We build stereo amplifiers and need a volume control that sets both channels from one knob.
It is a dual rotary potentiometer, fixed to the front panel and soldered to the circuit board.

1. Volume: 2,000,000 a year. It goes into low-priced amplifiers, so cost matters more than anything but reliable function.
2. Two separate dividers, each 50 kΩ ±20%, able to dissipate 63 mW. Both outputs rise together clockwise.
3. At mid travel, 10 to 20% of the resistance lies below the output. Fully down, less than 0.1% of the signal remains.
4. Travel is 300° ±5°, to suit the panel scale. The ends of travel withstand 0.59 N·m, and the shaft withstands 98 N of push or pull.
5. Turning takes 2 to 15 mN·m at 60° a second. The setting stays when released. Shaft end play is 0.3 mm at most.
6. Life is 10,000 full cycles in a dry, dusty living room.
7. The panel is 1 to 3 mm thick with a plain 7.2 mm hole. Fixing is done from the front and hides inside a 14 mm circle under the knob.
8. Our push-on knobs fit a 6 mm shaft with 18 teeth. The shaft ends 15 mm from the panel's back face.
9. The board is 1.6 mm thick and square to the panel, 12.2 mm from the shaft axis. It has 1.2 mm holes in two rows of three, at 5 mm pitch, with the rows 5 mm apart. The front row is 3.2 mm behind the panel. The control must survive soldering.
10. Behind the panel there is room for 12 mm of depth, 20 mm along the board, and 10 mm beyond the shaft axis on the side away from the board. Mass is 12 g at most.
11. The maker produces small cast, pressed and moulded electrical parts. It can spare one lathe operation per control and has no tooling for punching laminate.

**Design reasoning**

### What the hand does to it

The electrical load is small: 63 mW in 50 kΩ is √(0.063 × 50,000) = 56 V. The hand sets the mechanical loads. At a stop radius of about 7.15 mm, 0.59 N·m becomes 590 / 7.15 = 83 N. Push and pull add 98 N along the shaft. Neither load should pass through the resistive tracks, their carriers or the solder joints, so both need a short path to the panel.

### Two tracks facing one rotor

The board wants two pin rows 5 mm apart. I put each track on a flat insulating wafer and turn the printed faces toward each other, with one rotor between them. The terminals are 0.4 mm thick and lie on the printed faces, so the wafers stand 5.4 mm apart. That space holds a 2.6 mm rotor and 1.4 mm on each side for a sprung wiper.

The alternative is two complete sections in a row, each with its own rotor. With the same parts, each takes 1.2 + 1.4 + 2.6 = 5.2 mm. Two sections and the 1.8 mm front mount make 12.2 mm, over the 12 mm limit before anything closes the back. Facing tracks also let the two spring forces cancel on the rotor.

From the panel's back face, the depth is 1.8 mm of bushing, 1.2 mm of wafer, the 5.4 mm gap, 1.2 mm of wafer and 0.5 mm of folded tab: 10.1 mm.

### Getting the stop torque to the panel

A stop could be folded in from the sleeve around the rotor. Its torque would then pass through thin folded tabs and the edges of a brittle wafer, and would depend on the tabs sharing it. I put the stop on the bushing instead: a post 3.5 mm wide passes through a notch in the front wafer and meets a lug on the rotor. Post and lug together take up 60°, which leaves 300°.

The post is weakest where it steps down to 0.75 mm radially, 2.2 mm from the middle of the contact. Bending there is 83 × 2.2 / (0.75 × 3.5² / 6), about 120 MPa, which die-cast zinc carries, as it yields at about 210 MPa. The lug touches it over 2.2 × 0.6 mm, so the pressure is 83 / 1.32 = 63 MPa on glass-filled nylon, which bears about 100 MPa in room air. The shaft drives the rotor by two flats, each touching over 3.2 × 4.7 mm, whose edges press with 590 / (3.2² × 4.7 / 6) = 74 MPa.

The bushing has no locating peg for the panel. Friction at a mean seat radius of about 4.1 mm needs roughly 590 / (0.2 × 4.1) = 720 N of clamping from the nut. Two ears widen the seat.

### Bushing and shaft with one lathe operation

M7 × 0.75 suits the 7.2 mm hole and lets a 6 mm shaft pass through the nut. Turned parts would use up the lathe allowance several times over, so bushing and shaft are zinc die castings. Only the bushing's thread is turned; its bore is sized in a drilling jig. A cast relief gives the thread somewhere to run out, and a short Ø7 land at the seat centres the panel.

The shaft is cast to size. A slide forms the 18 teeth and the slot, which lets the head give as a knob goes on. The Ø4.4 journal runs in a Ø4.5 bore. Pushing brings the shaft's collar onto the bushing's nose, at 98 / 8.6 mm² = 11 MPa. Pulling goes from the spread tail into the rotor, at 98 / 3.1 mm² = 32 MPa, and from the rotor's front hub into the bushing. Each path has 0.1 mm of play.

### A damped feel

Light wipers alone would feel loose. With an estimated 0.12 N on each carbon contact, 0.18 N on each collector contact and a friction coefficient of 0.2, both wipers give 0.4 × (0.24 × 5.5 + 0.36 × 3.75) = 1.1 mN·m. That holds a setting but misses 2 mN·m.

Damping grease of 400 Pa·s in the bearing adds the rest. The film torque 2πηωr³L/c, with r = 2.2 mm, L about 9.5 mm and c = 0.05 mm, is 5.3 mN·m at 60° a second. Two shallow flats on the journal take about a sixth of the circumference out of the film, which leaves 4.4 mN·m.

### The circuit

Each wafer carries baked screen prints: silver, carbon track and a taper ink. The carbon runs from Ø9.3 to Ø12.7. Over one half, the taper ink lies in parallel with the track. With inks of 5350 and 1150 Ω a square and 8.0 squares in each half, the halves are 7.6 and 42.9 kΩ. The total is 50.4 kΩ, with 15% at mid travel. The two wafers carry mirrored prints, so both channels rise together clockwise.

At the stops the contacts stand on bare silver, their nearest edge at least 2.4° past the carbon. The silver lead is 4.3 mm long and 1.2 mm wide, so it adds only 4.3 / 1.2 × 0.05 = 0.2 Ω.

Phenolic withstands soldering where a common thermoplastic would soften around the pins. As laminate cannot be punched, the wafers are pressed from paper-filled phenolic, at one thickness and with rounded corners.

### Springs, terminals and the ring

Each wiper is 0.2 mm phosphor bronze, silver plated, made in a progressive die. Two parallel fingers touch the carbon, so one dust grain does not break the signal, and two arms touch the collector. The rotor is injection moulded in PA6-GF30 and insulates the wipers from each other and from the shaft. Its pegs are flattened over the wipers by a hot punch.

The six terminals are tinned DC01 steel, each with a drawn eyelet flared through the wafer. The shoulders rest on the board at 12.2 mm, 0.9 mm beyond the wafer's foot.

The sleeve is zinc-plated DC01, 0.5 mm thick, stamped, rolled and welded. It spaces the wafers, and eight tabs clamp them. Its rims are cut back over the terminals to prevent a short circuit. The thin M7 nut, 10 mm across flats, is bought.

### Building it

1. Rivet three terminals into each wafer, and stake both wipers to the rotor.
2. Grease the shaft and push it into the bushing from the front.
3. Lubricate the prints, then lay the front wafer over the bushing's spigot.
4. Press the rotor onto the shaft's flats and spread the tail.
5. Slide on the sleeve and fold its front tabs over the flange.
6. Lay the rear wafer over the rotor's hub, which centres it, and fold the rear tabs.
7. Test resistance, tracking, noise and torque, then run on the nut.

### Check against the brief

- **Resistance and taper:** met by calculation, at 50.4 kΩ (40 to 60) and 15% (10 to 20). Both rest on the inks' resistivity, so tracks are measured and sorted.
- **63 mW:** to be tested. The high half dissipates 85% of it over about 23 mm², or 2.3 mW/mm².
- **Fully down:** to be tested. The silver is far below the 40 Ω allowed; the contact resistance is unproven.
- **Travel:** met, 360 − 60 = 300°, with ±5° allowed.
- **Stop torque, push and pull:** the parts hold by the stresses above. The panel joint isn't shown: the nut's torque for 720 N (58 MPa in the bushing's relief), and the clamping left as the zinc creeps, have to be tested.
- **Turning torque:** met by calculation, about 5.5 mN·m at 60° a second. The film could be 0.016 to 0.24 mm thick before this left 2 to 15 mN·m; warm grease is still to be tried. Turned very slowly, it falls toward the wipers' 1 mN·m.
- **Holding the setting:** met by 1.1 mN·m of wiper friction, with no spring against it.
- **End play:** not shown; 0.2 mm nominal. With shaft and bushing both at their loose limits it reaches an estimated 0.3 mm, with nothing to spare, so the 0.1 mm gaps must shrink before release.
- **Life and dust:** to be tested. The housing is open beside the terminals, and needs a cover if dust gets in. The wipers' silver plate will wear through to bronze; its thickness must be worked out for 10,000 cycles. Play and print errors may add up to 0.25 mm, which uses all the collector arms' side margin, so the arms must be narrowed.
- **Panel, knob and board:** met. The nut measures 11.3 mm across its rounded corners, inside the 14 mm circle. The shaft ends at 15 mm; the front pins stand at 1.8 + 1.2 + 0.2 = 3.2 mm and are 1.08 mm across corners. On a 1 mm panel the nut still has 1.3 mm of thread engaged.
- **Soldering:** to be tested.
- **Room:** met, at 10.1 of 12 mm deep, 17.2 of 20 mm along the board and 8.7 of 10 mm beyond the axis.
- **Mass:** met, about 9 g of 12 g, from the pieces' volumes.
- **Volume and shop limits:** shop limits met, with one turned operation and no punched laminate. Cycle times for 2,000,000 a year aren't worked out yet, and must be.
- **Cost:** not costed; pieces and assembly must be priced before tools are ordered.

design.py (build123d, millimetres) builds the pieces and their assembly, and ends with product, the parts list, where each made piece names the folder of its shop programs. Its other words: bodies: what moves as one, the first standing still; joins: how the copies of a body hold; joints: a tree, each at 0 in the pose drawn; holds_by: the pair that keeps a setting, or hand, or load; flexible: thin and springy; stops: copies that meet at the end of a range; order: each copy with the way it comes from, and how far; show: about six seconds of the product at work; stands: false if it is held, hung or bolted down; mounted: what a wall, door or bench holds; set: formed after fitting; comes_out: pulls right out; part_of: the larger machine; yearly: how many are made in a year; spec: the ratings, loads, sizes and flows of such a product; turn: leaves its place by turning.

FILE: design.py
"""Dual-gang 16 mm rotary potentiometer: 2 x 50 kOhm, logarithmic, 63 mW, 300 degrees."""
from math import asin, atan2, cos, degrees, hypot, isclose, log, radians, sin, tan
from build123d import *

# In each piece z runs along the shaft. In the stack z = 0 is the back of the flange, and x points to the pins.
TRAVEL, WATTS, VOLTS = 300, 0.063, 56
SLOT_ANGLE = 142  # from the pins, counterclockwise from the front
MID_TRAVEL = 90  # the slot's angle when the carbon is touched opposite the pins
PIN_PITCH, ROW_PITCH = 5, 5  # for a circuit board with 1.2 mm holes on a 5 mm grid

# Terminal; x from the shaft's axis
TERMINAL_T, TERMINAL_W = 0.4, 3.4
EYELET_X, WINDOW_X, CLAW_ROOT_X, SHOULDER_X = 8.4, 10, 11.4, 12.2
PIN_W, PIN_L, PIN_POINT, PIN_TIP_W = 1, 4, 1, 0.6
CLAW_W, CLAW_H, CLAW_R = 1.3, 1.1, 0.2
FLARE_D, FLARE_H, FLARE_R, PETALS, SPLIT_W = 2.9, 0.35, 0.28, 6, 0.08
ANVIL_D, ANVIL_DEPTH = 2.7, 0.04  # the ring that riveting leaves on the head
EYELET_D, EYELET_ROOT_R, EYELET_L = 2.1, 0.1, 2  # the tube before it is flared

# Wafer
WAFER_T, WAFER_COLOUR = 1.2, "#96420f"
HEAD_R, CROWN_R, CROWN_X = 8.1, 7.6, -1.1
LUG_Y, LUGS_W, LUG_SLOPE, LUG_R = 8.6, 3.8, 25, 0.25
FOOT_W, FOOT_FROM, FOOT_TO, FOOT_R = 15, 4.7, 11.3, 0.7
KEY_SLOT_W, KEY_SLOT_Y = 1.3, 7.3
TAB_NOTCH_W, TAB_NOTCH_X = 2.4, 7.35
CLAW_NOTCH_W, CLAW_NOTCH_X = 1.8, 10.4
NOTCH_R = 0.25
WAFER_HOLE_D, EYELET_HOLE_D = 6.2, 2.2
POST_NOTCH_W, POST_NOTCH_R = 3.7, 6.7  # in the front wafer, for the stop post
WAFER_GAP = ROW_PITCH + TERMINAL_T
REAR_Z = -WAFER_T - WAFER_GAP  # printed face of the rear wafer
MIDDLE_Z = -WAFER_T - WAFER_GAP / 2

# The circuit that is screen-printed and baked on each wafer
INK_T = 0.015
TRACK_R, TRACK_W, COLLECTOR_R, COLLECTOR_W = 5.5, 1.7, 3.75, 1
TRACK_IN, TRACK_OUT = TRACK_R - TRACK_W / 2, TRACK_R + TRACK_W / 2
LIVE_ANGLE, LAND_ANGLE, INK_LAP = 286, 15, 2  # carbon between the silver end lands, each land, and the carbon's lap onto it
LEAD_W, EYELET_PAD_D = 1.2, 3.2
SILVER_OHMS, TRACK_OHMS, TAPER_OHMS = 0.05, 5350, 1150  # a square; the taper ink lies over the track's counterclockwise half
SQUARES = radians(LIVE_ANGLE / 2) / log(TRACK_OUT / TRACK_IN)
ZONE_OHMS = [SQUARES / (1 / TRACK_OHMS + 1 / TAPER_OHMS), SQUARES * TRACK_OHMS]  # 7.6 k + 42.9 k: 15% at mid travel

# Bushing and nut
THREAD_D, THREAD_PITCH, THREAD_L, NOSE_CHAMFER = 7, 0.75, 7, 0.45  # M7 x 0.75, for a 7.2 mm panel hole
FLANGE_T, FLANGE_W, FLANGE_R, FLANGE_EDGE_R, FLANGE_CORNER_R = 0.9, 11, 7.65, 0.4, 1.5
SEAT_Z, SEAT_D, SEAT_DRAFT, SEAT_EDGE_R, SEAT_ROOT_R = 1.8, 9.7, 4, 0.15, 0.3
EAR_R, EAR_APEX, EAR_ANGLE, EAR_CORNER_R = 8.3, 2.1, 22, 0.4
PARTING_W, PARTING_H = 0.06, 0.04
KEY_W, KEY_Y, KEY_L, KEY_H = 1.1, 7.55, 0.65, 1
RELIEF_D, RELIEF_W, RELIEF_L = 6, 0.8, 1.4  # thread relief behind the nut; a land at the seat centres the panel
BORE_D, MOUTH_CHAMFER, SPIGOT_D, SPIGOT_L = 4.5, 0.25, 6.1, 0.9
LEAD_IN = 0.2  # on the spigot, the shaft's tail, and the rotor's hubs and pegs
POST_ANGLE, POST_W, POST_L, POST_DRAFT = 270, 3.5, 4.3, 0.5  # the stop, behind the lower ear
POST_IN, POST_OUT, POST_FOOT = 6.85, 7.6, 8.15  # its radii inside the sleeve, and in the wafer
NOSE_Z = SEAT_Z + THREAD_L
NUT_AF, NUT_T, NUT_EDGE, NUT_CORNER_R = 10, 2, 0.45, 0.9
NUT_DISH_D, NUT_DISH = 8.8, 0.3
NUT_GAP, THINNEST_PANEL = 1.1, 0.3  # from the seat: as it stands, and when its dish meets the land

# Sleeve
SLEEVE_D, SLEEVE_T = 16.5, 0.5
SLEEVE_IN = SLEEVE_D / 2 - SLEEVE_T
TAB_ANGLES, TAB_W = (60, 120, 240, 300), 2.3
CUT_ANGLE, BAND_W = 44, 2.2  # both rims are cut back over the leads
SEAM = 0.04  # butt welded opposite the pins
# each rim: its z, its direction, the face that its tabs clamp, the radius of their tips, their inside bend
RIMS = [(-WAFER_T, 1, FLANGE_T, 5.7, 0.5),
        (REAR_Z, -1, REAR_Z - WAFER_T, 6.2, 0.25)]

# Rotor
ROTOR_R, ROTOR_T, ROTOR_DRAFT, GATE_FLAT_Y = 6.3, 2.6, 1, 5.2
STOP_IN, STOP_OUT, STOP_RISE = 6.45, 7.45, 0.5  # its lug rises toward the post's root
STOP_ANGLE = POST_ANGLE - 180 - MID_TRAVEL
HUB_D, HUB_ROOT_R = 6, 0.3
END_PLAY = 0.1  # each way, at the front hub and at the shaft's collar; the shaft floats between the two wipers
FRONT_HUB = -SPIGOT_L - END_PLAY - MIDDLE_Z  # from the middle; it runs against the spigot
REAR_HUB = WAFER_GAP / 2 + 1  # it centres the rear wafer while the tabs are folded, and runs in its hole
RECESS_D, RECESS_Z = 4.5, 1.8
TAIL_GRIP = 0.04  # the rotor is pressed onto the shaft's flatted tail
PEG_X, PEG_D, PEG_HEAD_D, PEG_HEAD_H = 5.2, 1.1, 1.7, 0.4

# Wiper
WIPER_T, WIPER_BEND_R = 0.2, 0.4
WIPER_OUT, WIPER_IN, ROOT_SHOULDER = 6.15, 4.85, 0.1
PEG_HOLE_D, PEG_PAD_D = 1.2, 2
FINGER_W, FINGER_SLOT, ARM_W, FINGER_TAIL, FINGER_ROOT, CONTACT_X = 0.4, 0.3, 0.5, 0.4, 0.3, 2
WIPER_GAP = (WAFER_GAP - ROTOR_T) / 2 - INK_T
WIPER_FREE = 5.5  # degrees that the fingers are bent further than they sit: 0.6 mm, for 0.12 N on the carbon and 0.18 N on the collector
# each set of fingers: its side of the hub, its radii, their width, x of its bend, x of its contacts
FINGERS = [(Align.MIN, [TRACK_R + way * (FINGER_W + FINGER_SLOT) / 2 for way in (1, -1)], FINGER_W, -4.2, CONTACT_X),  # on the carbon
           (Align.CENTER, [COLLECTOR_R], ARM_W, -3.1, 2.7)]  # on the collector, one each side of the hub
# a seat on each face of the rotor, turned so that both wipers touch their carbon at the rotor's +y
SEATS = [Rot(0, flip, 0) * Pos(0, 0, ROTOR_T / 2) * Rot(0, 0, degrees(asin(CONTACT_X / TRACK_R))) for flip in (0, 180)]

# Shaft
SHAFT_D, SHAFT_L, TEETH = 6, 15, 18  # for push-on knobs: 6 mm, 18 teeth
ROOT_D, TOOTH_LAND, KNURL_L, KNURL_DRAFT = 5.3, 0.15, 6.2, 0.5
SLOT_W, SLOT_DRAFT, SLOT_CHAMFER = 0.8, 1, 0.15  # width at the root
TIP_D, TIP_L, TIP_R = 4.8, 0.9, 0.3
JOURNAL_D, JOURNAL_R, FLATS = 4.4, 0.2, 3
GREASE_FLAT = 0.08  # along the journal's parting lines; they hold the damping grease
RIVET_H, RIVET_L = 0.6, 0.8  # the tail's end after and before it is spread
TIP_Z = SEAT_Z + SHAFT_L
KNURL_Z = TIP_Z - KNURL_L
COLLAR_Z = NOSE_Z + END_PLAY
TAIL_Z = MIDDLE_Z + FRONT_HUB
RIVET_Z = MIDDLE_Z - RECESS_Z

UP = (Align.CENTER, Align.CENTER, Align.MIN)
OUTWARD = (Align.MIN, Align.CENTER)


def polar(r, angle):
    return r * cos(radians(angle)), r * sin(radians(angle))


def sector(r, start, end):
    with BuildSketch() as wedge:
        with BuildLine():
            CenterArc((0, 0), r, start, end - start)
            Polyline(polar(r, end), (0, 0), polar(r, start))
        make_face()
    return wedge.sketch


def ring(r, width):
    with BuildSketch() as band:
        Circle(r + width / 2)
        Circle(r - width / 2, mode=Mode.SUBTRACT)
    return band.sketch


def corner(sketch, x, y):
    return sketch.vertices().sort_by_distance((x, y, 0))[0]


def make_shaft(staked=True):
    r, end = SHAFT_D / 2, RIVET_Z - RIVET_L
    with BuildPart() as shaft:
        with BuildSketch(Plane.XZ) as side:
            Polygon((0, end), (JOURNAL_D / 2, end), (JOURNAL_D / 2, COLLAR_Z), (r, COLLAR_Z), (r, KNURL_Z),
                    (r - (KNURL_L - TIP_L) * tan(radians(KNURL_DRAFT)), TIP_Z - TIP_L), (TIP_D / 2, TIP_Z), (0, TIP_Z), align=None)
            fillet(corner(side, JOURNAL_D / 2, COLLAR_Z), JOURNAL_R)
            fillet(corner(side, TIP_D / 2, TIP_Z), TIP_R)
        revolve(axis=Axis.Z)
        # knurl of V grooves; the slot takes the place of two
        half = 180 / TEETH - degrees(TOOTH_LAND / SHAFT_D)
        with BuildSketch(Plane.XY.offset(KNURL_Z)):
            for a in (360 / TEETH * i for i in range(TEETH) if i % (TEETH // 2)):
                Polygon(polar(ROOT_D / 2, a), polar(r, a - half), polar(r + 1, a), polar(r, a + half), align=None)
        extrude(amount=KNURL_L, taper=-KNURL_DRAFT, mode=Mode.SUBTRACT)
        mouth = SLOT_W / 2 + KNURL_L * tan(radians(SLOT_DRAFT))
        wall = [(SLOT_W / 2, KNURL_Z), (mouth, TIP_Z - SLOT_CHAMFER), (mouth + SLOT_CHAMFER, TIP_Z)]
        with BuildSketch(Plane.YZ):
            Polygon(*wall, *[(-y, z) for y, z in wall[::-1]], align=None)
        extrude(amount=SHAFT_D, both=True, mode=Mode.SUBTRACT)
        # two flats drive the rotor, and the end is spread behind it
        with BuildSketch(Plane.XY.offset(TAIL_Z)):
            Rectangle(SHAFT_D, SHAFT_D)
            Rectangle(SHAFT_D, FLATS, mode=Mode.SUBTRACT)
        extrude(amount=end - TAIL_Z, mode=Mode.SUBTRACT)
        chamfer(shaft.edges().group_by(Axis.Z)[0], LEAD_IN)
        with BuildSketch(Plane.XY.offset(TAIL_Z)), PolarLocations(JOURNAL_D / 2 - GREASE_FLAT, 2):
            Rectangle(r, FLATS, align=OUTWARD)
        extrude(amount=COLLAR_Z - JOURNAL_R - TAIL_Z, mode=Mode.SUBTRACT)
        if staked:
            split(bisect_by=Plane.XY.offset(RIVET_Z))
            with Locations((0, 0, RIVET_Z - RIVET_H)):
                Cylinder(JOURNAL_D / 2, RIVET_H, align=UP)
    return shaft.part


def make_bushing():
    r = THREAD_D / 2
    with BuildPart() as bushing:
        # a round seat and two ears bear on the panel
        with BuildSketch() as seat:
            spread = EAR_R * tan(radians(EAR_ANGLE))
            with PolarLocations(EAR_APEX, 2, 90):
                Polygon((0, 0), (EAR_R, -spread), (EAR_R, spread), align=None)
            Circle(EAR_R, mode=Mode.INTERSECT)
            fillet([v for v in seat.vertices() if abs(v.Y) > SEAT_D / 2], EAR_CORNER_R)
            Circle(SEAT_D / 2)
        extrude(amount=SEAT_Z, taper=SEAT_DRAFT)
        fillet(bushing.edges().group_by(Axis.Z)[-1], SEAT_EDGE_R)
        # the die's parting line shows across both ears
        with BuildSketch(Plane.XY.offset(SEAT_Z)), PolarLocations(SEAT_D / 2, 2, 90):
            Rectangle(EAR_R - EAR_CORNER_R - SEAT_D / 2, PARTING_W, align=OUTWARD)
        extrude(amount=PARTING_H)
        # the flange, which the sleeve's tabs clamp
        with BuildPart() as flange:
            with BuildSketch() as plate:
                Circle(FLANGE_R)
                Rectangle(FLANGE_W, SLEEVE_D, mode=Mode.INTERSECT)
                fillet(plate.vertices(), FLANGE_CORNER_R)
            extrude(amount=FLANGE_T)
            fillet(flange.edges().group_by(Axis.Z)[-1], FLANGE_EDGE_R)
        # the seat blends into the flange
        with BuildSketch(Plane.XZ) as blend:
            foot, head = (SEAT_D / 2 - z * tan(radians(SEAT_DRAFT)) for z in (FLANGE_T, SEAT_Z))
            Polygon((r, FLANGE_T / 2), (foot + SEAT_ROOT_R, FLANGE_T), (foot, FLANGE_T), (head - SEAT_EDGE_R, SEAT_Z - SEAT_EDGE_R), align=None)
            fillet(corner(blend, foot, FLANGE_T), SEAT_ROOT_R)
        revolve(axis=Axis.Z)
        # behind the upper ear a key stands in the front wafer's slot
        with BuildSketch(), PolarLocations(KEY_Y, 1, POST_ANGLE - 180):
            Rectangle(KEY_L, KEY_W, align=OUTWARD)
        extrude(amount=-KEY_H)
        # the stop post passes the wafer and stands beside the rotor
        for out, length in (POST_FOOT, KEY_H), (POST_OUT, POST_L):
            with BuildSketch():
                Rectangle(SLEEVE_D, POST_W, rotation=POST_ANGLE, align=OUTWARD)
                Circle(out, mode=Mode.INTERSECT)
                Circle(POST_IN, mode=Mode.SUBTRACT)
            extrude(amount=-length, taper=POST_DRAFT)
        # spigot, thread and bearing
        with BuildSketch(Plane.XZ) as side:
            Polygon((0, -SPIGOT_L), (SPIGOT_D / 2, -SPIGOT_L), (SPIGOT_D / 2, 0), (r, 0), (r, NOSE_Z - NOSE_CHAMFER),
                    (r - NOSE_CHAMFER, NOSE_Z), (0, NOSE_Z), align=None)
            chamfer(corner(side, SPIGOT_D / 2, -SPIGOT_L), LEAD_IN)
            with Locations((RELIEF_D / 2, SEAT_Z + RELIEF_L)):
                Rectangle(r, RELIEF_W, align=(Align.MIN, Align.MAX), mode=Mode.SUBTRACT)
        revolve(axis=Axis.Z)
        with Locations((0, 0, NOSE_Z)):
            CounterSinkHole(BORE_D / 2, BORE_D / 2 + MOUTH_CHAMFER, counter_sink_angle=90)
    return bushing.part


def make_nut():
    with BuildPart() as nut:
        with BuildSketch() as hexagon:
            RegularPolygon(NUT_AF / 2, 6, major_radius=False, rotation=30)
            fillet(hexagon.vertices(), NUT_CORNER_R)
        extrude(amount=NUT_T)
        chamfer(nut.edges().group_by(Axis.Z)[-1], NUT_EDGE)
        with Locations(Pos(0, 0, NUT_T), Rot(180, 0, 0)):
            CounterSinkHole(THREAD_D / 2, NUT_DISH_D / 2, counter_sink_angle=2 * degrees(atan2(NUT_DISH_D - THREAD_D, 2 * NUT_DISH)))
    return nut.part


def wafer_prints(front):
    """The silver, the carbon track and its taper zone, in the order of printing. The two wafers' tapers are mirrored,
    so that both channels rise together."""
    gap = 180 - LIVE_ANGLE / 2
    with BuildSketch() as silver:
        # two end lands, on which the fingers stand at the stops, and the collector ring
        for start in gap - LAND_ANGLE, -gap:
            add(sector(TRACK_OUT, start, start + LAND_ANGLE))
        Circle(TRACK_IN, mode=Mode.SUBTRACT)
        add(ring(COLLECTOR_R, COLLECTOR_W))
        # a lead from each ends in a pad, which the riveted terminal clamps
        for r, y in (TRACK_R, -PIN_PITCH), (COLLECTOR_R, 0), (TRACK_R, PIN_PITCH):
            with PolarLocations(r, 1, degrees(atan2(y, EYELET_X))):
                Rectangle(hypot(EYELET_X, y) - r, LEAD_W, align=OUTWARD)
            with Locations((EYELET_X, y)):
                Circle(EYELET_PAD_D / 2)
                Circle(EYELET_HOLE_D / 2 + EYELET_ROOT_R, mode=Mode.SUBTRACT)
    with BuildSketch() as track:
        add(sector(TRACK_OUT, gap - INK_LAP, 360 - gap + INK_LAP))
        Circle(TRACK_IN, mode=Mode.SUBTRACT)
    with BuildSketch() as taper:
        add(track.sketch)
        split(bisect_by=Plane.XZ, keep=Keep.BOTTOM if front else Keep.TOP)
    return silver.sketch, track.sketch, taper.sketch


def make_wafer(front, printed=True):
    """A phenolic plate with the circuit printed on top. The front one is fitted face down."""
    lugs = 1 if front else 2
    with BuildPart() as wafer:
        with BuildSketch() as outline:
            Circle(HEAD_R)
            with PolarLocations(0, lugs, 180), Locations((0, LUG_Y)):
                Trapezoid(LUGS_W + 2 * tan(radians(LUG_SLOPE)), 1, 90 - LUG_SLOPE, align=(Align.CENTER, Align.MAX))
            fillet([v for v in outline.vertices() if HEAD_R / 2 < abs(v.Y) < HEAD_R], NOTCH_R)
            with Locations((CROWN_X, 0)):
                Circle(CROWN_R)
            with Locations((FOOT_FROM, 0)):
                RectangleRounded(FOOT_TO - FOOT_FROM, FOOT_W, FOOT_R, align=OUTWARD)
            # notches for the sleeve's tabs, the bushing's key and the terminals' claws
            for a in TAB_ANGLES:
                with PolarLocations(TAB_NOTCH_X, 1, a):
                    RectangleRounded(HEAD_R, TAB_NOTCH_W, NOTCH_R, align=OUTWARD, mode=Mode.SUBTRACT)
            with PolarLocations(KEY_SLOT_Y, lugs, 270):
                RectangleRounded(HEAD_R, KEY_SLOT_W, NOTCH_R, align=OUTWARD, mode=Mode.SUBTRACT)
            with Locations((CLAW_NOTCH_X, 0)), GridLocations(0, PIN_PITCH, 1, 3):
                RectangleRounded(HEAD_R, CLAW_NOTCH_W, NOTCH_R, align=OUTWARD, mode=Mode.SUBTRACT)
            fillet([v for v in outline.vertices() if isclose(abs(v.Y), LUG_Y)], LUG_R)
        extrude(amount=WAFER_T)
        if front:  # the stop post takes the place of its lower lugs
            with BuildSketch() as notch:
                Rectangle(SLEEVE_D, POST_NOTCH_W, rotation=-POST_ANGLE, align=OUTWARD)
                Circle(POST_NOTCH_R, mode=Mode.SUBTRACT)
                fillet(notch.vertices().group_by(Axis.Y)[0], NOTCH_R)
            extrude(amount=WAFER_T, mode=Mode.SUBTRACT)
        Hole(WAFER_HOLE_D / 2)
        with Locations((EYELET_X, 0)), GridLocations(0, PIN_PITCH, 1, 3):
            Hole(EYELET_HOLE_D / 2)
        if printed:
            for ink in wafer_prints(front)[:2]:
                extrude(Pos(0, 0, WAFER_T) * ink, amount=INK_T)
    return wafer.part


def make_terminal(flared=True):
    """The eyelet stands on the origin, and z = 0 lies on the wafer's printed face."""
    t, r = TERMINAL_T, EYELET_D / 2
    shoulder, root = SHOULDER_X - EYELET_X, CLAW_ROOT_X - EYELET_X
    tip = shoulder + PIN_L - PIN_TIP_W / 2
    with BuildPart() as terminal:
        with BuildSketch():
            Circle(TERMINAL_W / 2)
            Rectangle(shoulder, TERMINAL_W, align=OUTWARD)
            edge = [(shoulder, PIN_W / 2), (shoulder + PIN_L - PIN_POINT, PIN_W / 2), (tip, PIN_TIP_W / 2)]
            Polygon(*[(x, -y) for x, y in edge], *edge[::-1], align=None)
            with Locations((tip, 0)):
                Circle(PIN_TIP_W / 2)
            with Locations((WINDOW_X - EYELET_X, 0)):
                Rectangle(CLAW_ROOT_X - WINDOW_X, CLAW_W, align=OUTWARD, mode=Mode.SUBTRACT)
            Circle(r + EYELET_ROOT_R, mode=Mode.SUBTRACT)
        extrude(amount=-t)
        # the claw from the window stands in the wafer's notch
        with BuildSketch(Plane.XZ) as claw:
            x = root - CLAW_R
            Polygon((shoulder, 0), (x, 0), (x, CLAW_H), (x - t, CLAW_H), (x - t, -t), (shoulder, -t), align=None)
            fillet(corner(claw, x, 0), CLAW_R)
            fillet(corner(claw, x - t, -t), CLAW_R + t)
        extrude(amount=CLAW_W / 2, both=True)
        # the drawn eyelet swells in its hole, is flared over the wafer's outer face, and splits into petals
        top, shank = (WAFER_T + FLARE_H, EYELET_HOLE_D / 2) if flared else (EYELET_L, r)
        out = shank + 2 * EYELET_ROOT_R
        with BuildSketch(Plane.XZ) as wall:
            Polygon((r - t, -t), (out, -t), (out, 0), (shank, 0), (shank, top), (r - t, top), align=None)
            fillet(corner(wall, shank, 0), EYELET_ROOT_R)
            fillet(corner(wall, r - t, -t), EYELET_ROOT_R + t)
            if flared:
                with Locations((r, WAFER_T)):
                    Rectangle(FLARE_D / 2 - r, FLARE_H, align=(Align.MIN, Align.MIN))
                fillet(wall.vertices().group_by(Axis.Y)[-1], FLARE_R)
        revolve(axis=Axis.Z)
        if flared:
            with BuildSketch(Plane.XY.offset(WAFER_T)), PolarLocations(r - SPLIT_W, PETALS):
                Rectangle(r, SPLIT_W, align=OUTWARD)
            extrude(amount=FLARE_D, mode=Mode.SUBTRACT)
            with Locations((0, 0, -t)):
                Cylinder(ANVIL_D / 2, ANVIL_DEPTH, align=UP, mode=Mode.SUBTRACT)
    return terminal.part


def tab_plan(tip):
    with BuildSketch() as plan:
        for a in TAB_ANGLES:
            with PolarLocations(tip, 1, a):
                SlotOverall(SLEEVE_D / 2, TAB_W, align=OUTWARD)
    return plan.sketch


def make_sleeve():
    t = SLEEVE_T
    with BuildPart() as sleeve:
        # a strip rolled into a ring, which spaces the wafers
        with BuildSketch(Plane.XY.offset(MIDDLE_Z)) as hoop:
            Circle(SLEEVE_D / 2)
            Circle(SLEEVE_IN, mode=Mode.SUBTRACT)
            Rectangle(SLEEVE_D, SEAM, rotation=180, align=OUTWARD, mode=Mode.SUBTRACT)
        extrude(amount=WAFER_GAP / 2, both=True)
        for rim, way, face, tip, fold in RIMS:
            # cut back over the leads
            with BuildSketch(Plane.XY.offset(rim)):
                add(sector(SLEEVE_D, -CUT_ANGLE, CUT_ANGLE))
            extrude(amount=-way * (WAFER_GAP - BAND_W) / 2, mode=Mode.SUBTRACT)
            # four tabs pass the wafer and are folded inward
            r, z = SLEEVE_IN - fold, face - way * fold
            with BuildSketch(Plane.XY.offset(rim)):
                add(hoop.sketch_local)
                add(tab_plan(tip), mode=Mode.INTERSECT)
            extrude(amount=z - rim)
            with BuildPart():
                with BuildSketch(Plane.XZ):
                    with BuildLine():
                        for k in 0, t:
                            RadiusArc((SLEEVE_IN + k, z), (r, face + way * k), -way * (fold + k))
                        Line((SLEEVE_IN, z), (SLEEVE_IN + t, z))
                        Polyline((r, face), (tip / 2, face), (tip / 2, face + way * t), (r, face + way * t))
                    make_face()
                revolve(axis=Axis.Z)
                extrude(tab_plan(tip), amount=SLEEVE_D, both=True, mode=Mode.INTERSECT)
    return sleeve.part

def make_rotor(staked=True):
    """The origin is the middle of the disc; the contacts on the carbon are at +y, the stop lug at +x."""
    half = (360 - TRAVEL) / 2
    with BuildPart() as rotor:
        with BuildSketch() as lug:
            add(sector(STOP_OUT, STOP_ANGLE - half, STOP_ANGLE + half))
            for side in 1, -1:  # each flank lies flat on the bushing's post
                Rectangle(SLEEVE_D, POST_W, rotation=STOP_ANGLE + side * half, mode=Mode.SUBTRACT)
        extrude(amount=ROTOR_T / 2, both=True)
        with BuildSketch():
            add(lug.sketch)
            Circle(STOP_IN, mode=Mode.SUBTRACT)
        extrude(amount=ROTOR_T / 2 + STOP_RISE)
        # the disc; a flat keeps the gate's stub clear of the post and the sleeve
        with BuildSketch():
            Circle(ROTOR_R)
            split(bisect_by=Plane.XZ.offset(-GATE_FLAT_Y))
        extrude(amount=ROTOR_T / 2, both=True, taper=ROTOR_DRAFT)
        with BuildPart() as hub, Locations((0, 0, -REAR_HUB)):
            Cylinder(HUB_D / 2, REAR_HUB + FRONT_HUB, align=UP)
            chamfer(hub.edges().filter_by(GeomType.CIRCLE), LEAD_IN)
        fillet([e for e in rotor.edges().filter_by(GeomType.CIRCLE) if isclose(e.radius, HUB_D / 2) and abs(e.center().Z) < RECESS_Z], HUB_ROOT_R)
        with Locations((0, 0, -REAR_HUB)):
            Cylinder(RECESS_D / 2, REAR_HUB - RECESS_Z, align=UP, mode=Mode.SUBTRACT)
        with BuildSketch():
            Circle((JOURNAL_D - TAIL_GRIP) / 2)
            Rectangle(HUB_D, FLATS - TAIL_GRIP, mode=Mode.INTERSECT)
        extrude(amount=REAR_HUB, both=True, mode=Mode.SUBTRACT)
        # two pointed pegs on each face, flattened over the wiper by a hot punch
        with BuildPart(mode=Mode.PRIVATE) as peg:
            Cylinder(PEG_D / 2, WIPER_T + PEG_HEAD_H * (1 if staked else (PEG_HEAD_D / PEG_D) ** 2), align=UP)
            if staked:
                with Locations((0, 0, WIPER_T)):
                    Cylinder(PEG_HEAD_D / 2, PEG_HEAD_H, align=UP)
            else:
                chamfer(peg.edges().sort_by(Axis.Z)[-1], LEAD_IN)
        with Locations(*SEATS), GridLocations(2 * PEG_X, 0, 2, 1):
            add(peg.part)
    return rotor.part


def finger_slope(bend, contact):
    return atan2(WIPER_GAP - WIPER_T, contact - bend)


def wiper_fingers(side, radii, width, bend, contact):
    """One set of curved fingers, seen along the shaft."""
    with BuildSketch() as plan:
        add([ring(r, width) for r in radii])
        with Locations((bend - FINGER_ROOT, 0)):
            Rectangle(FINGER_ROOT + contact - bend + FINGER_TAIL, 2 * WIPER_OUT, align=(Align.MIN, side), mode=Mode.INTERSECT)
    return plan.sketch


def wiper_base():
    """The flat half ring on the pegs, with a root for each set of fingers to grow from."""
    with BuildSketch() as plan:
        add(sector(WIPER_OUT, 180, 360))
        Circle(WIPER_IN, mode=Mode.SUBTRACT)
        with Locations((-PEG_X, 0)):
            Rectangle(PEG_X - COLLECTOR_R, PEG_PAD_D, align=OUTWARD)
        for _, radii, width, bend, _ in FINGERS:
            with BuildSketch():
                add(ring(sum(radii) / len(radii), radii[0] - radii[-1] + width + 2 * ROOT_SHOULDER))
                split(bisect_by=Plane.YZ.offset(bend - FINGER_ROOT), keep=Keep.BOTTOM)
        with GridLocations(2 * PEG_X, 0, 2, 1):
            Circle(PEG_PAD_D / 2)
            Circle(PEG_HOLE_D / 2, mode=Mode.SUBTRACT)
    return plan.sketch


def make_wiper():
    """Two sprung fingers on the carbon and two on the collector, drawn as they sit."""
    t, r = WIPER_T, WIPER_BEND_R + WIPER_T / 2
    with BuildPart() as wiper:
        extrude(wiper_base(), amount=t, dir=(0, 0, 1))
        for fingers in FINGERS:
            *_, bend, contact = fingers
            slope = finger_slope(bend, contact)
            peak = WIPER_GAP - t / 2 + r * (1 / cos(slope) - 1)
            with BuildPart():
                with BuildSketch(Plane.XZ):
                    with BuildLine():
                        FilletPolyline((bend - 1, t / 2), (bend, t / 2), (contact, peak), (contact + 1, peak - tan(slope)), radius=r)
                        offset(amount=t / 2)
                    make_face()
                extrude(amount=WIPER_OUT, both=True)
                extrude(wiper_fingers(*fingers), amount=2 * WIPER_GAP, both=True, mode=Mode.INTERSECT)
    return wiper.part


AXIS_Z = LUG_Y
STACK = Pos(0, 0, AXIS_Z) * Rot(90, 0, 0)
TURNED = STACK * Rot(0, 0, SLOT_ANGLE)
DECKS = [STACK * Pos(0, 0, -WAFER_T) * Rot(180, 0, 0), STACK * Pos(0, 0, REAR_Z)]  # the two printed faces

if __name__ == "__main__":
    terminal, wiper = make_terminal(), make_wiper()
    assembly = Compound(children=[
        STACK * make_bushing(),  # Bushing-1
        STACK * Pos(0, 0, SEAT_Z + NUT_GAP) * make_nut(),  # Nut-1
        STACK * make_sleeve(),  # Sleeve-1
        DECKS[0] * Pos(0, 0, -WAFER_T) * make_wafer(front=True),  # Front wafer-1
        DECKS[1] * Pos(0, 0, -WAFER_T) * make_wafer(front=False),  # Rear wafer-1
        *[deck * Pos(EYELET_X, i * PIN_PITCH) * Rot(180, 0, 0) * terminal for deck in DECKS for i in (-1, 0, 1)],  # Terminal
        TURNED * make_shaft(),  # Shaft-1
        TURNED * Pos(0, 0, MIDDLE_Z) * make_rotor(),  # Rotor-1
        *[TURNED * Pos(0, 0, MIDDLE_Z) * seat * wiper for seat in SEATS],  # Wiper
    ])

FRONT, REAR = [0, -1, 0], [0, 1, 0]
WAFERS = ["Front wafer-1", "Rear wafer-1"]
LOUD, QUIET = ENDS = [MID_TRAVEL - SLOT_ANGLE + side * TRAVEL / 2 for side in (-1, 1)]


def deck_steps(n, inward):
    return {"group": f"deck {n}", "steps": [
        {"put": [WAFERS[n - 1]]},
        {"put": [f"Terminal-{3 * n - i}" for i in (2, 1, 0)], "from": inward, "travel": 5}]}


product = {
    "name": "Dual-gang 16 mm rotary potentiometer",
    "yearly": 2000000,
    "pieces": {
        "Bushing": {"folder": "bushing", "material": "zinc", "finish": "zinc",
                    "threads": [{"male": True, "d": THREAD_D, "pitch": THREAD_PITCH, "from": [0, 0, SEAT_Z + RELIEF_L], "to": [0, 0, NOSE_Z]}]},
        "Nut": {"bought": "thin panel nut M7x0.75, hexagon 10, 2 thick, steel", "material": "steel", "finish": "zinc steel", "grams": 0.7,
                "threads": [{"male": False, "d": THREAD_D, "pitch": THREAD_PITCH, "from": [0, 0, NUT_DISH], "to": [0, 0, NUT_T - NUT_DISH]}]},
        "Sleeve": {"folder": "sleeve", "material": "steel DC01", "finish": "zinc steel", "set": True},
        "Front wafer": {"folder": "front_wafer", "material": "bakelite", "finish": f"{WAFER_COLOUR} plastic"},
        "Rear wafer": {"folder": "rear_wafer", "material": "bakelite", "finish": f"{WAFER_COLOUR} plastic"},
        "Terminal": {"folder": "terminal", "material": "steel DC01", "finish": "tin", "set": True},
        "Shaft": {"folder": "shaft", "material": "zinc", "finish": "zinc", "set": True},
        "Rotor": {"folder": "rotor", "material": "PA6-GF30", "finish": "white plastic", "set": True},
        "Wiper": {"folder": "wiper", "material": "phosphor bronze", "finish": "silver", "flexible": True},
    },
    "bodies": {"housing": ["Bushing-1"], "spindle": ["Shaft-1", "Rotor-1", "Wiper-1", "Wiper-2"], "nut": ["Nut-1"]},
    # the sleeve's tabs are folded, not upset, and clamp the front wafer too
    "joins": [["Sleeve-1", "Bushing-1", "stake"], ["Sleeve-1", "Rear wafer-1", "stake"], *[["Shaft-1", "Rotor-1", how] for how in ("press", "stake")],
              *[["Rotor-1", f"Wiper-{n}", "stake"] for n in (1, 2)],
              *[[f"Terminal-{i + 1}", WAFERS[i // 3], "stake"] for i in range(6)]],
    # the wipers' friction (1 mN m) holds the setting, and 400 Pa s damping grease in the bearing adds 4 mN m at 60 degrees a second;
    # that grease and the contact lubricant on the prints are no pieces
    "joints": [{"name": "turn", "type": "hinge", "on": "housing", "moves": "spindle", "at": [0, 0, AXIS_Z], "axis": FRONT,
                "range": ENDS, "holds_by": ["Wiper-1", "Front wafer-1"]},
               {"name": "nut", "type": "screw", "on": "housing", "moves": "nut", "at": [0, 0, AXIS_Z], "axis": FRONT,
                "pitch": THREAD_PITCH, "range": [360 * way / THREAD_PITCH for way in (THINNEST_PANEL - NUT_GAP, THREAD_L - NUT_GAP)], "comes_out": True}],
    "stops": [{"joint": "turn", "at": end, "between": ["Rotor-1", "Bushing-1"]} for end in ENDS],
    "order": [
        deck_steps(1, REAR), deck_steps(2, FRONT),
        {"group": "rotor", "steps": [{"put": ["Rotor-1"]},
                                     {"put": ["Wiper-1"], "from": FRONT, "travel": 5},
                                     {"put": ["Wiper-2"], "from": REAR, "travel": 5}]},
        {"put": ["Bushing-1"]},
        {"put": ["Shaft-1"], "from": FRONT, "travel": 20},  # greased first
        {"put": ["@deck 1"], "from": REAR, "travel": 12},  # both decks with contact lubricant on track and collector
        {"put": ["@rotor"], "from": REAR, "travel": 12},
        {"put": ["Sleeve-1"], "from": REAR, "travel": 15},
        {"put": ["@deck 2"], "from": REAR, "travel": 8},
        {"put": ["Nut-1"], "from": FRONT, "travel": 18}],  # passed over the knurl, then screwed on
    "show": [{"move": {"turn": QUIET}, "seconds": 1.2}, {"move": {"turn": LOUD}, "seconds": 3}, {"move": {"turn": 0}, "seconds": 1.8}],
    # the nut clamps the bushing to the panel, and the six soldered pins hold it as well
    "stands": False, "mounted": ["Bushing-1"], "part_of": "stereo amplifier",
    "spec": {"grams": 9, "volts": VOLTS, "watts": WATTS, "mates": [["Bushing-1", "M7x0.75"]],
             "loads": [{"joint": "turn", "newton_metres": 0.59}, *[{"on": "Shaft-1", "newtons": 98, "way": way} for way in (FRONT, REAR)]]},
}
